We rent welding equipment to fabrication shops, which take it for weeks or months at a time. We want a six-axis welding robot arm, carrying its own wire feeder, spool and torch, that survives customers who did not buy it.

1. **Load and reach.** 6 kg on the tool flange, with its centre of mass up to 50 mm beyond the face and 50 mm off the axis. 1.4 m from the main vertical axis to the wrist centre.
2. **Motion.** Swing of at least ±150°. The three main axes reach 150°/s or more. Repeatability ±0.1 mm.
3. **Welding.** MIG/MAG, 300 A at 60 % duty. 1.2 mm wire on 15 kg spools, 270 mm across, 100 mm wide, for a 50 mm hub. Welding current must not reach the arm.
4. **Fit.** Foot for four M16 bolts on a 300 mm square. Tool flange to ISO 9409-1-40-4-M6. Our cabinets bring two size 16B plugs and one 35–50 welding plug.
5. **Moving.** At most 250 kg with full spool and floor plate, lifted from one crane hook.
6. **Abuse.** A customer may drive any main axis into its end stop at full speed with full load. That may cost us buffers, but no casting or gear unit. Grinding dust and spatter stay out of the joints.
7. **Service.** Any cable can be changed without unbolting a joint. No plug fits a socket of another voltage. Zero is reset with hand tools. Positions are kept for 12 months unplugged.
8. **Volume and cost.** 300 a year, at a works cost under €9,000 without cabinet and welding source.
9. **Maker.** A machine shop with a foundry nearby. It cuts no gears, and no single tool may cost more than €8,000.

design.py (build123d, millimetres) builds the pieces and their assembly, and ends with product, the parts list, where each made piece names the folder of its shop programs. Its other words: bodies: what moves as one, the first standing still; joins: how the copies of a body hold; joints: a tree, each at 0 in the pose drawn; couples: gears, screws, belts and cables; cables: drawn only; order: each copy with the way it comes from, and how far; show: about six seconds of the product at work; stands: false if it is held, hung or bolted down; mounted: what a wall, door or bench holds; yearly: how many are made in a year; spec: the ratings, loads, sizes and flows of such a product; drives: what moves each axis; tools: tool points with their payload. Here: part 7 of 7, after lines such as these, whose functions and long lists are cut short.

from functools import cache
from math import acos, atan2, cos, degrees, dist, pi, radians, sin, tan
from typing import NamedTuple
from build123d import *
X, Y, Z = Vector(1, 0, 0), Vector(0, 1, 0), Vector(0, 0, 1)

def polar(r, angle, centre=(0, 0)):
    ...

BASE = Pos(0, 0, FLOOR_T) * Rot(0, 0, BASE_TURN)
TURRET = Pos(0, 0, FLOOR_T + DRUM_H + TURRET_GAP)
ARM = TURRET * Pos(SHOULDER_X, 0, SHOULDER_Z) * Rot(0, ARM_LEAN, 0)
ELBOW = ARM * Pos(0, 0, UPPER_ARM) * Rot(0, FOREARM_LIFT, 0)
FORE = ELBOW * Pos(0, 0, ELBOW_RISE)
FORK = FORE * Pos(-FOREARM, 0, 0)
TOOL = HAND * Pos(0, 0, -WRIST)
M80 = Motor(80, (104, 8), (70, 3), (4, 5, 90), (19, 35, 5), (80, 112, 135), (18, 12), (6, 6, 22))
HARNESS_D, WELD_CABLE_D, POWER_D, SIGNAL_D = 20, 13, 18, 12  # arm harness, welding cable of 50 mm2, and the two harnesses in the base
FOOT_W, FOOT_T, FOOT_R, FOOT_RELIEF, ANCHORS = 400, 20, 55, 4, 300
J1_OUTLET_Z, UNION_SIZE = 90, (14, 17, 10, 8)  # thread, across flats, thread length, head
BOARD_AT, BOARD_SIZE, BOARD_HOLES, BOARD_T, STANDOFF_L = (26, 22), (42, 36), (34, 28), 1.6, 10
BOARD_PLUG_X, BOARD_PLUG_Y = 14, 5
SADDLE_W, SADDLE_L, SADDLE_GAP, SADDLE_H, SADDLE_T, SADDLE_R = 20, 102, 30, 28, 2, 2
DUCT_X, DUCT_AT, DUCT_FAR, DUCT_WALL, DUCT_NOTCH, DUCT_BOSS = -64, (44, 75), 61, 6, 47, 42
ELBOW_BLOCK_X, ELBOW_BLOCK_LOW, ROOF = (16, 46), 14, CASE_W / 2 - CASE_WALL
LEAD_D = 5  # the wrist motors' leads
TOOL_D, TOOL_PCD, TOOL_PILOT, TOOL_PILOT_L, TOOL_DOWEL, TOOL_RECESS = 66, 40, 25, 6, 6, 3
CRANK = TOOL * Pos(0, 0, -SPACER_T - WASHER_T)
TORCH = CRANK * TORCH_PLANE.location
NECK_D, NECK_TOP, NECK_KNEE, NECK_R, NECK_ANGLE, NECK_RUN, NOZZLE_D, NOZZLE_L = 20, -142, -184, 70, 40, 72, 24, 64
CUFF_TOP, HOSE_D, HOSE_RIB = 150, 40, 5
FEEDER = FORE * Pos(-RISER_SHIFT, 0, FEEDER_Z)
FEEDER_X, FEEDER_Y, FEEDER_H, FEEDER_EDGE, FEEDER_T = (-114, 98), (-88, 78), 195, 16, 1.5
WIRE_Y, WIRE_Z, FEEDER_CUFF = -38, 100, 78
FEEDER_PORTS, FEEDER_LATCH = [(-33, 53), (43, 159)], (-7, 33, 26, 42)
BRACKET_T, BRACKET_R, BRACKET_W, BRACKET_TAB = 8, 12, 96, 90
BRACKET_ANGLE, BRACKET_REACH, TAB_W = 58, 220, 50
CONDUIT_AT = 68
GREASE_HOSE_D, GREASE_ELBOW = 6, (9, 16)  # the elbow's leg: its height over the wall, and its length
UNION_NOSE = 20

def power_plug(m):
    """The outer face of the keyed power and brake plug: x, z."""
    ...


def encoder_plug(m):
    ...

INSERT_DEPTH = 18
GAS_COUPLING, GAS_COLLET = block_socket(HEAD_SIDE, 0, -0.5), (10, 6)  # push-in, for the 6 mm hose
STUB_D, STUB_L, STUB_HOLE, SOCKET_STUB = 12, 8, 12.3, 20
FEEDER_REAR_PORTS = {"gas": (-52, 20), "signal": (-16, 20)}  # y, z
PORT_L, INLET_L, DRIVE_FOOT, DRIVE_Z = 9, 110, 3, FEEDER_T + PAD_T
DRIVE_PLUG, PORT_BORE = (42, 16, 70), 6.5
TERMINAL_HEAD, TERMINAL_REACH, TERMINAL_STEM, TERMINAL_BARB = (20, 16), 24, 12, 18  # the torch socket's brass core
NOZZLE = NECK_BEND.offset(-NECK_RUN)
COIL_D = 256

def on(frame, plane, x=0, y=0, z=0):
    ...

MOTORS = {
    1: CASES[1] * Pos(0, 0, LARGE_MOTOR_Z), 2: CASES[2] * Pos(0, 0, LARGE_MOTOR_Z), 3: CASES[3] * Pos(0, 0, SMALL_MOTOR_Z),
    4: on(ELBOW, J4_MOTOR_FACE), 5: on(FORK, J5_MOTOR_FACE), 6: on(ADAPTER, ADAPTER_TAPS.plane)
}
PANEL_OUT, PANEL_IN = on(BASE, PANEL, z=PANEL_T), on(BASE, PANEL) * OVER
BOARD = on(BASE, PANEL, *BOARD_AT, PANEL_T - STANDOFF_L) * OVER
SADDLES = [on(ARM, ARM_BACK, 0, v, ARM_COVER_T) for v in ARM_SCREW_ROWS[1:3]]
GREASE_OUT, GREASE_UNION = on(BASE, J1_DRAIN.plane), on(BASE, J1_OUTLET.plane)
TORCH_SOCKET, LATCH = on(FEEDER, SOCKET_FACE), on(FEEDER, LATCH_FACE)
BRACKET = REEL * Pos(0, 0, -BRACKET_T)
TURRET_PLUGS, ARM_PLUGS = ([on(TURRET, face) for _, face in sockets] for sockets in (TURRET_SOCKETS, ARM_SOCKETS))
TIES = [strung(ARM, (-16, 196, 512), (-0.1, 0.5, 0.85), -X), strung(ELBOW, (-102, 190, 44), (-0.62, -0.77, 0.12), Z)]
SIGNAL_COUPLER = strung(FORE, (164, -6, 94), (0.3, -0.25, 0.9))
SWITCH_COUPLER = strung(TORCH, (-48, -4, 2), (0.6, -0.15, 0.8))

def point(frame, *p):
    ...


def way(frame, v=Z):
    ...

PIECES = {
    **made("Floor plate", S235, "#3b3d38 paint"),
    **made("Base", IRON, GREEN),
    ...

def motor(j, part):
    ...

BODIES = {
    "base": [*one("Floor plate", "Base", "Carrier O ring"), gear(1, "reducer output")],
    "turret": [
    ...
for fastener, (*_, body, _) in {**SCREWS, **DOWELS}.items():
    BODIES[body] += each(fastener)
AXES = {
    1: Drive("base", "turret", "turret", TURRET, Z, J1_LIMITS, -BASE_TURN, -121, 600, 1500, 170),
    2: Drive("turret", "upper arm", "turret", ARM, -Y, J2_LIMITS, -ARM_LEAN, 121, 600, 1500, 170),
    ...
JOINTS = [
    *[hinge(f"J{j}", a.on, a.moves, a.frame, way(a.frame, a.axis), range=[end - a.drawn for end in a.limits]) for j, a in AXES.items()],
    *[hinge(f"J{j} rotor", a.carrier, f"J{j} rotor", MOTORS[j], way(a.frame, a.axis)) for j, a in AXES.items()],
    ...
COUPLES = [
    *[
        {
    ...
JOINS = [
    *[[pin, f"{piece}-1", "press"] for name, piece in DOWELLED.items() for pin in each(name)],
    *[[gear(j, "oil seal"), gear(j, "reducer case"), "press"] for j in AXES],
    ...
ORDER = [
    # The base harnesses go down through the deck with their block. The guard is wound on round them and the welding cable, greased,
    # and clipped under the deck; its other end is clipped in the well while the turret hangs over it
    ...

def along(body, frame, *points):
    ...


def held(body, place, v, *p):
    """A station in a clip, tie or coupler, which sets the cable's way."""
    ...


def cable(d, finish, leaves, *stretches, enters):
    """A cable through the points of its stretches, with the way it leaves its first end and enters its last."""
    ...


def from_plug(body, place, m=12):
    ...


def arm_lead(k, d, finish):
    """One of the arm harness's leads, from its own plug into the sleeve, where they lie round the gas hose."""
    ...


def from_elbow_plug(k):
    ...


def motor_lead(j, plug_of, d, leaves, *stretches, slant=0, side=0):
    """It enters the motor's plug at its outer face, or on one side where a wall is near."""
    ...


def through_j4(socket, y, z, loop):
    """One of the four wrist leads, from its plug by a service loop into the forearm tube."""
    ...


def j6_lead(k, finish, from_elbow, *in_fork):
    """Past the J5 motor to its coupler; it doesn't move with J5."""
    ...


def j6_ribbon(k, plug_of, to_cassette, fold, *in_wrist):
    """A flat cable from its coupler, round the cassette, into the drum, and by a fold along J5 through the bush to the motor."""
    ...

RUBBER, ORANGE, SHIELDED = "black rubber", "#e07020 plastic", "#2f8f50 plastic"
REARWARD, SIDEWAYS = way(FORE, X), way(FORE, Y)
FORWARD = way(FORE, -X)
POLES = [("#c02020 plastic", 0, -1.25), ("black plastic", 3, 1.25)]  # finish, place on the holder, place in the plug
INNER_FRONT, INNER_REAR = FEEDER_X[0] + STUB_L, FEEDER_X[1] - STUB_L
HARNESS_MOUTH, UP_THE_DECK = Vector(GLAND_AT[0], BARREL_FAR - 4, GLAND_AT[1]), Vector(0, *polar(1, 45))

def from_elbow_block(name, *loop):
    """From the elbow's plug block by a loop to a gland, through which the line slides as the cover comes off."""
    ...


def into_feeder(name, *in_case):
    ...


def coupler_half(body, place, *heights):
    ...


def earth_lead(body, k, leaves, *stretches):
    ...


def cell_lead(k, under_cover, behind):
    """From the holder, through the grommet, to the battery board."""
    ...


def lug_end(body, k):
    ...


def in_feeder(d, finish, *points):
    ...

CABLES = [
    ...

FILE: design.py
    # Base: J1's spent grease, earth, cells to the battery board, and on to the signal connector
    cable(
        GREASE_HOSE_D, "white plastic", -Z, along("base", GREASE_OUT, (0, -GREASE_ELBOW[1], GREASE_ELBOW[0])),
        held("base", GREASE_OUT, -Y, 0, -76, GREASE_ELBOW[0]), along("base", BASE, (101, 0, J1_OUTLET_Z + 10), (126, 0, J1_OUTLET_Z)),
        along("base", GREASE_UNION, (0, 0, -UNION_NOSE)), enters=way(BASE, X)
    ),
    earth_lead("base", 0, way(PANEL_IN), along("base", PANEL_OUT, (-44, 22, -INSERT_DEPTH), (-53, 9, -37), (-55, -9, -23))),
    earth_lead(
        "base", 1, way(PANEL_IN), along("base", PANEL_OUT, (-34, 22, -INSERT_DEPTH), (-26, 6, -44)),
        along("base", BASE, (150, -50, 180), (112, -85, 150), (95, -65, 112), (113, -20, 111), (109, 11, 114), (95, 20, 129))
    ),
    cell_lead(0, [(6, 30, 28), (-17, 38, 26)], [(-6, 1, -21), (-15, -5, -24)]),
    cell_lead(1, [(11, 33, 29), (-11, 39, 22)], [(0, 2, -22), (-15, -7, -26)]),
    cell_lead(2, [(-21, 30, 26), (-27, 34, 22)], [(-4, -5, -17), (-15, -13, -23)]),
    cell_lead(3, [(-16, 30, 26), (-22, 33, 24)], [(1, -5, -21), (-15, -16, -24)]),
    *[
        cable(
            1.6, finish, way(PANEL_IN), along("base", BOARD, (-BOARD_PLUG_X, y, BOARD_T + 7), (-BOARD_PLUG_X - 2, y, BOARD_T + 18)),
            along("base", PANEL_OUT, (-6, -y - 2, -38), (-18, -y - 18, -30), (-20, -y - 22, -INSERT_DEPTH)), enters=way(PANEL_OUT)
        )
        for finish, _, y in POLES
    ],
    # Turret: J1 and J2 motors
    motor_lead(
        1, power_plug, 9, Z, from_plug("turret", TURRET_PLUGS[0], 17),
        along("turret", TURRET, (136, 2, 224), (133, 22, 234), (112, 56, 221), (89, 51, 188)), side=1
    ),
    motor_lead(1, encoder_plug, 6, Z, from_plug("turret", TURRET_PLUGS[1]), along("turret", TURRET, (101, -11, 179), (90, -6, 195))),
    motor_lead(
        2, power_plug, 9, Z, from_plug("turret", TURRET_PLUGS[2], 17),
        along(
            "turret", TURRET, (91, -45, 192), (60, -64, 193), (43, -70, 175), (36, -70, 163), (0, -70.5, 122), (-30, -70.5, 122),
            (-80, -64, 123), (-106, -81, 123), (-119, -104, 131)
        )
    ),
    motor_lead(
        2, encoder_plug, 6, Z, from_plug("turret", TURRET_PLUGS[3]),
        along(
            "turret", TURRET, (115, -47, 179), (89, -66, 177), (56, -71, 121), (28, -70.5, 107), (0, -70.5, 106), (-30, -70.5, 107),
            (-84, -51, 114), (-117, -72, 120), (-117, -115, 124), (-122, -148, 146)
        )
    ),
    # The arm harness: its seven lines, then their sleeve up the outside of the upper arm, with a branch to its earth lug
    *[arm_lead(k, *lead) for k, lead in enumerate([(7, ORANGE), *[(LEAD_D, ORANGE)] * 3, (6, SHIELDED), (6, "#8a7a50 plastic")])],
    cable(
        6, "white plastic", Y, coupler_half("turret", on(TURRET, GAS_COUPLING), 0, 30), along("turret", TURRET, HARNESS_MOUTH), enters=Y
    ),
    cable(
        HARNESS_D, RUBBER, Y,
        along("turret", TURRET, *[HARNESS_MOUTH + Y * y for y in (0, 28, 38)], (98, 173, 83), (23, 208, 88), (-118, 182, 99)),
        along("upper arm", ARM, (-52, 178, -122), (-92, 178, -56), (-66, 182, 50), (-14, 170, 176)),
        *[held("upper arm", place, Y, 0, v, SADDLE_H / 2) for place in SADDLES for v in (-SADDLE_W / 2, SADDLE_W / 2)],
        # across J3 it stands off the arm in a loop that is long enough to bend on 3.5 diameters or more over the whole range
        held("upper arm", TIES[0], Z), along("elbow", ELBOW, (-14, 231, -59), (-29, 248, -7), (-63, 232, 31)), held("elbow", TIES[1], Z),
        along(
            "elbow", ELBOW, (-141, 140, 50), (-152, 96, 58), (-130, 57, 70), *[(DUCT_X + x, *DUCT_AT) for x in (-22, 0, 14)],
            (-29, DUCT_AT[0], 79), (-10, DUCT_AT[0], 90), (21, DUCT_AT[0], 128)
        ),
        along("elbow", FORE, (sum(ELBOW_BLOCK_X) / 2, DUCT_AT[0], ELBOW_BLOCK_LOW)), enters=way(FORE)
    ),
    earth_lead("upper arm", 2, way(ARM, -Z), along("upper arm", ARM, (9, 165, 244), (24, 160, 226), (48, 153, 224))),
    # Elbow: every lead leaves its plug toward the rear opening, in a service loop; J3 and J4 motors
    cable(
        7, ORANGE, REARWARD, from_elbow_plug(0),
        along("elbow", FORE, (93, -40, 18), (103, -48, 1), (89, -50, -32), (77, -51, -37), (26, -49, -32)),
        along("elbow", ELBOW, (3, -44, 115), (-3, -41, 90), (0, -45, 69), (0, -62, 52)),
        along("elbow", MOTORS[3], (M80.size / 2 + 9, 0, M80.ends[0] + 3)), enters=way(MOTORS[3])
    ),
    motor_lead(
        3, encoder_plug, LEAD_D, REARWARD, from_elbow_plug(1),
        along("elbow", FORE, (93, -41, 36), (99, -51, 13), (71, -54, -8), (20, -51, -3)),
        along("elbow", ELBOW, (-8, -45, 130), (-14, -41, 90), (-15, -47, 66), (-17, -73, 56), (-9, -104, 60), (-3, -119, 52))
    ),
    motor_lead(
        4, power_plug, LEAD_D, REARWARD, from_elbow_plug(2),
        along("elbow", FORE, (99, -31, 7), (96, -38, -2), (50, -35, -34)), side=-1
    ),
    motor_lead(
        4, encoder_plug, LEAD_D, REARWARD, from_elbow_plug(3),
        along("elbow", FORE, (92, -18, 34), (98, -21, 6), (80, -23, -22)), side=-1
    ),
    # Through the hollow J4 axis: J5 and J6 motors
    motor_lead(
        5, power_plug, LEAD_D, REARWARD, through_j4(4, -3.2, 3.2, [(110, -2, 18), (100, -18, -12), (68, -11, -8)])[:-1],
        along("forearm", FORK, (330, -12, 12), (210, 8, 4))
    ),
    motor_lead(
        5, encoder_plug, LEAD_D, REARWARD, through_j4(5, 3.2, -3.2, [(99, 14, 34), (104, 6, 5), (84, 2, -7)])[:-1],
        along("forearm", FORK, (330, 14, -14), (204, 16, -8), (176, 31, -4)), slant=0.35
    ),
    j6_lead(
        0, ORANGE, through_j4(6, -3.2, -3.2, [(97, 34, 16), (96, 13, -14), (69, 1, -12)]),
        (190, 4, -16), (150, 9, -27), (129, 23, -24), (117, 38, -19), (106, 52, -15)
    ),
    j6_lead(
        1, SHIELDED, through_j4(7, 3.2, 3.2, [(94, 33, 36), (100, 16, 15), (79, 4, 4)]),
        (190, 4, 16), (149, 9, 26), (129, 22, 24), (117, 38, 19), (106, 52, 16)
    ),

    j6_ribbon(0, power_plug, (36, -13), [(-1, 60, 5), (3, 56, 0)]),
    j6_ribbon(1, encoder_plug, (38, -7), [], (-4, 21, 14)),
    # In the feeder: current and gas to the torch terminal, and the control cable's branches to the valve, the switch leads' port and earth
    cable(WELD_CABLE_D, RUBBER, FORWARD, lug_end("elbow", 1), along("elbow", FEEDER, (-8, 22, 118)), lug_end("elbow", 2), enters=FORWARD),
    cable(
        6, "white plastic", FORWARD,
        along("elbow", FEEDER, (FEEDER_X[1] - FEEDER_T - 22, *FEEDER_REAR_PORTS["gas"]), (0, -54, 24), (-76, -48, 40)),
        along("elbow", TORCH_SOCKET, (0, TERMINAL_BARB, -STUB_L - TERMINAL_HEAD[1] / 2)), enters=way(FEEDER)
    ),
    in_feeder(3, RUBBER, (INNER_REAR, *FEEDER_REAR_PORTS["signal"]), (70, -20, 34), (62, -36, 44), (FEEDER_X[1] - 23, -50, 48)),
    in_feeder(4, RUBBER, (INNER_REAR, *FEEDER_REAR_PORTS["signal"]), (72, -23, 24), (-40, -28, 24), (INNER_FRONT, *FEEDER_PORTS[0])),
    earth_lead("elbow", 3, FORWARD, along("elbow", FEEDER, (INNER_REAR, *FEEDER_REAR_PORTS["signal"]), (74, -21, 20), (56, -32, 12))),
    # Welding set: gas, feeder control, wire conduit with a loop for the arm's full reach, wire, torch hose and the torch's switch leads
    cable(
        6, "white plastic", REARWARD, from_elbow_block("gas", (ELBOW_BLOCK_X[1], 0, 19), (69, -9, 14), (86, -29, 10)),
        along("elbow", FORE, (166, -41, 22), (178, -43, 55), (163, -48, 100), (134, -51, 129)), into_feeder("gas"), enters=FORWARD
    ),
    cable(
        6, "#8a7a50 plastic", REARWARD, from_elbow_block("signal", (ELBOW_BLOCK_X[1], 0, 47), (78, 0, 46)),
        coupler_half("elbow", SIGNAL_COUPLER, -20, -2), enters=way(SIGNAL_COUPLER)
    ),
    cable(
        6, "#8a7a50 plastic", way(SIGNAL_COUPLER), coupler_half("elbow", SIGNAL_COUPLER, 2, 20),
        along("elbow", FORE, (160, -14, 133), (136, -16, 137)), into_feeder("signal", (71, -2, 41), (68, 3, 50), DRIVE_PLUG), enters=FORWARD
    ),
    cable(
        9, "#2c2624 plastic", REARWARD, along("elbow", FEEDER, (FEEDER_X[1] + INLET_L, WIRE_Y, WIRE_Z), (300, -42, 48)),
        along(
            "turret", Pos(), (324, -55, 1221), (448, -68, 1078), (590, -78, 870), (700, -90, 800), (805, -105, 905), (725, -120, 1020),
            (610, -135, 995), (450, -150, 850)
        ),
        along("turret", BRACKET, *[(BRACKET_REACH + x, 0, CONDUIT_AT) for x in (30, 0, -BRACKET_T)]), enters=way(BRACKET, -X)
    ),
    cable(
        1.2, "copper", way(BRACKET, -X),
        along(
            "turret", BRACKET, (BRACKET_REACH - BRACKET_T, 0, CONDUIT_AT), (160, 40, CONDUIT_AT), (*polar(COIL_D / 2 + 0.7, 50), CONDUIT_AT)
        ),
        enters=way(BRACKET, Vector(*polar(1, 140)))
    ),
    cable(
        HOSE_D, "#1c1e24 plastic", FORWARD, along("elbow", FEEDER, (FEEDER_X[0] - FEEDER_CUFF, WIRE_Y, WIRE_Z)),
        along("elbow", FORE, (-275, -20, 186)), along("forearm", FORE, (-409, 55, 129), (-554, 108, 90)),
        along("flange", CRANK, (-64, 95, 207), (-125, 62, 170), (-142, 14, 100)), along("flange", TORCH, (0, 0, CUFF_TOP)),
        enters=way(TORCH, -Z)
    ),
    cable(
        5, RUBBER, FORWARD,
        along(
            "elbow", FEEDER, (FEEDER_X[0] - PORT_L, *FEEDER_PORTS[0]), (-152, -22, 36), (-174, -16, 46), (-170, -36, 59), (-150, -65, 64),
            (-138, -76, 88), (-136, WIRE_Y - 22, WIRE_Z + 6)
        ),
        enters=SIDEWAYS
    ),
    cable(
        5, RUBBER, FORWARD,
        along(
            "elbow", FEEDER, (FEEDER_X[0] - PORT_L, FEEDER_PORTS[0][0] - 3, FEEDER_PORTS[0][1] + 3), (-146, -54, 66), (-158, -66, 100),
            (-160, -60, 138), (-150, -66, 157), (-139, -69, 136), (-134, WIRE_Y - 18, WIRE_Z + 13)
        ),
        enters=way(FORE, Vector(0, 1, -1).normalized())
    ),
    cable(
        5, "#4a4440 plastic", way(TORCH, -X), along("flange", TORCH, (-40, 0, -54), (-59, 1, -48), (-66, 0, -28)),
        coupler_half("flange", SWITCH_COUPLER, -16, -2), enters=way(SWITCH_COUPLER)
    ),
    cable(
        5, "#4a4440 plastic", way(SWITCH_COUPLER), coupler_half("flange", SWITCH_COUPLER, 2, 16), along("flange", TORCH, (-22, -11, 44)),
        enters=way(TORCH, Vector(1, 0, 1).normalized())
    ),
]

# ---------------------------------------------------------------- at work
WELDING = [
    (1.1, (-41.7, 25.6, 2.4, -23.4, -34.9, -15.5), 0),
    (0.3, (-40.8, 27.1, -3.9, -23.6, -41.9, -16.1), 0),
    (0.4, (-41.0, 16.1, -18.3, -23.7, -44.5, -16.3), 25),
    (0.4, (-41.6, 5.0, -30.7, -23.8, -45.4, -16.3), 50),
    (0.4, (-42.6, -6.5, -41.6, -23.7, -44.3, -15.9), 75),
    (0.4, (-44.4, -19.1, -50.9, -23.5, -40.7, -15.1), 100),
    (0.3, (-46.6, -20.9, -40.1, -23.0, -28.9, -14.3), 100),
    (1.4, (107.5, 2.8, -31.6, 16.6, -63.7, 13.9), 100),
    (0.3, (106.1, 6.7, -38.3, 16.9, -73.7, 16.2), 100),
    (0.4, (113.1, 6.3, -36.9, 17.5, -69.1, 15.6), 125),
    (0.4, (120.1, 7.4, -34.0, 17.7, -64.5, 14.9), 150),
    (0.4, (127.0, 9.9, -29.7, 17.6, -60.1, 14.1), 175),
    (0.3, (128.2, 7.0, -22.2, 17.2, -50.3, 12.6), 175),
    (1.2, (0, 0, 0, 0, 0, 0), 175),
]
SHOW = [
    {"move": {**{f"J{j}": angle for j, angle in zip(AXES, pose)}, "spool": -fed}, "seconds": seconds, "steady": fed > before}
    for (seconds, pose, fed), before in zip(WELDING, [0, *(step[2] for step in WELDING)])
]

SHIELDING_GAS = {
    "of": "argon", "bar": 0.2, "in": point(TORCH, 0, 0, CUFF_TOP - 2), "out": point(on(TORCH, NOZZLE), 6, 0, 4 - NOZZLE_L), "bore": 1.2
}

product = {
    "name": "Six-axis welding robot",
    "yearly": 300,
    "pieces": PIECES,
    "bodies": BODIES,
    "joins": JOINS,
    "joints": JOINTS,
    "couples": COUPLES,
    "drives": [
        {"joint": f"J{j}", "by": [motor(j, "stator"), motor(j, "rotor")], "rated": a.rated, "peak": a.peak, "speed": a.speed, "brake": True}
        for j, a in AXES.items()
    ],
    "tools": [{"on": "Tool flange-1", "at": point(TOOL), "payload_kg": 6}],
    "cables": CABLES,
    "order": ORDER,
    "show": SHOW,
    "stands": False,
    "mounted": ["Floor plate-1"],
    "spec": {"grams": 213000, "mates": [["Tool flange-1", f"PCD {TOOL_PCD}"], ["Base-1", f"holes {ANCHORS}"]], "flows": [SHIELDING_GAS]},
}
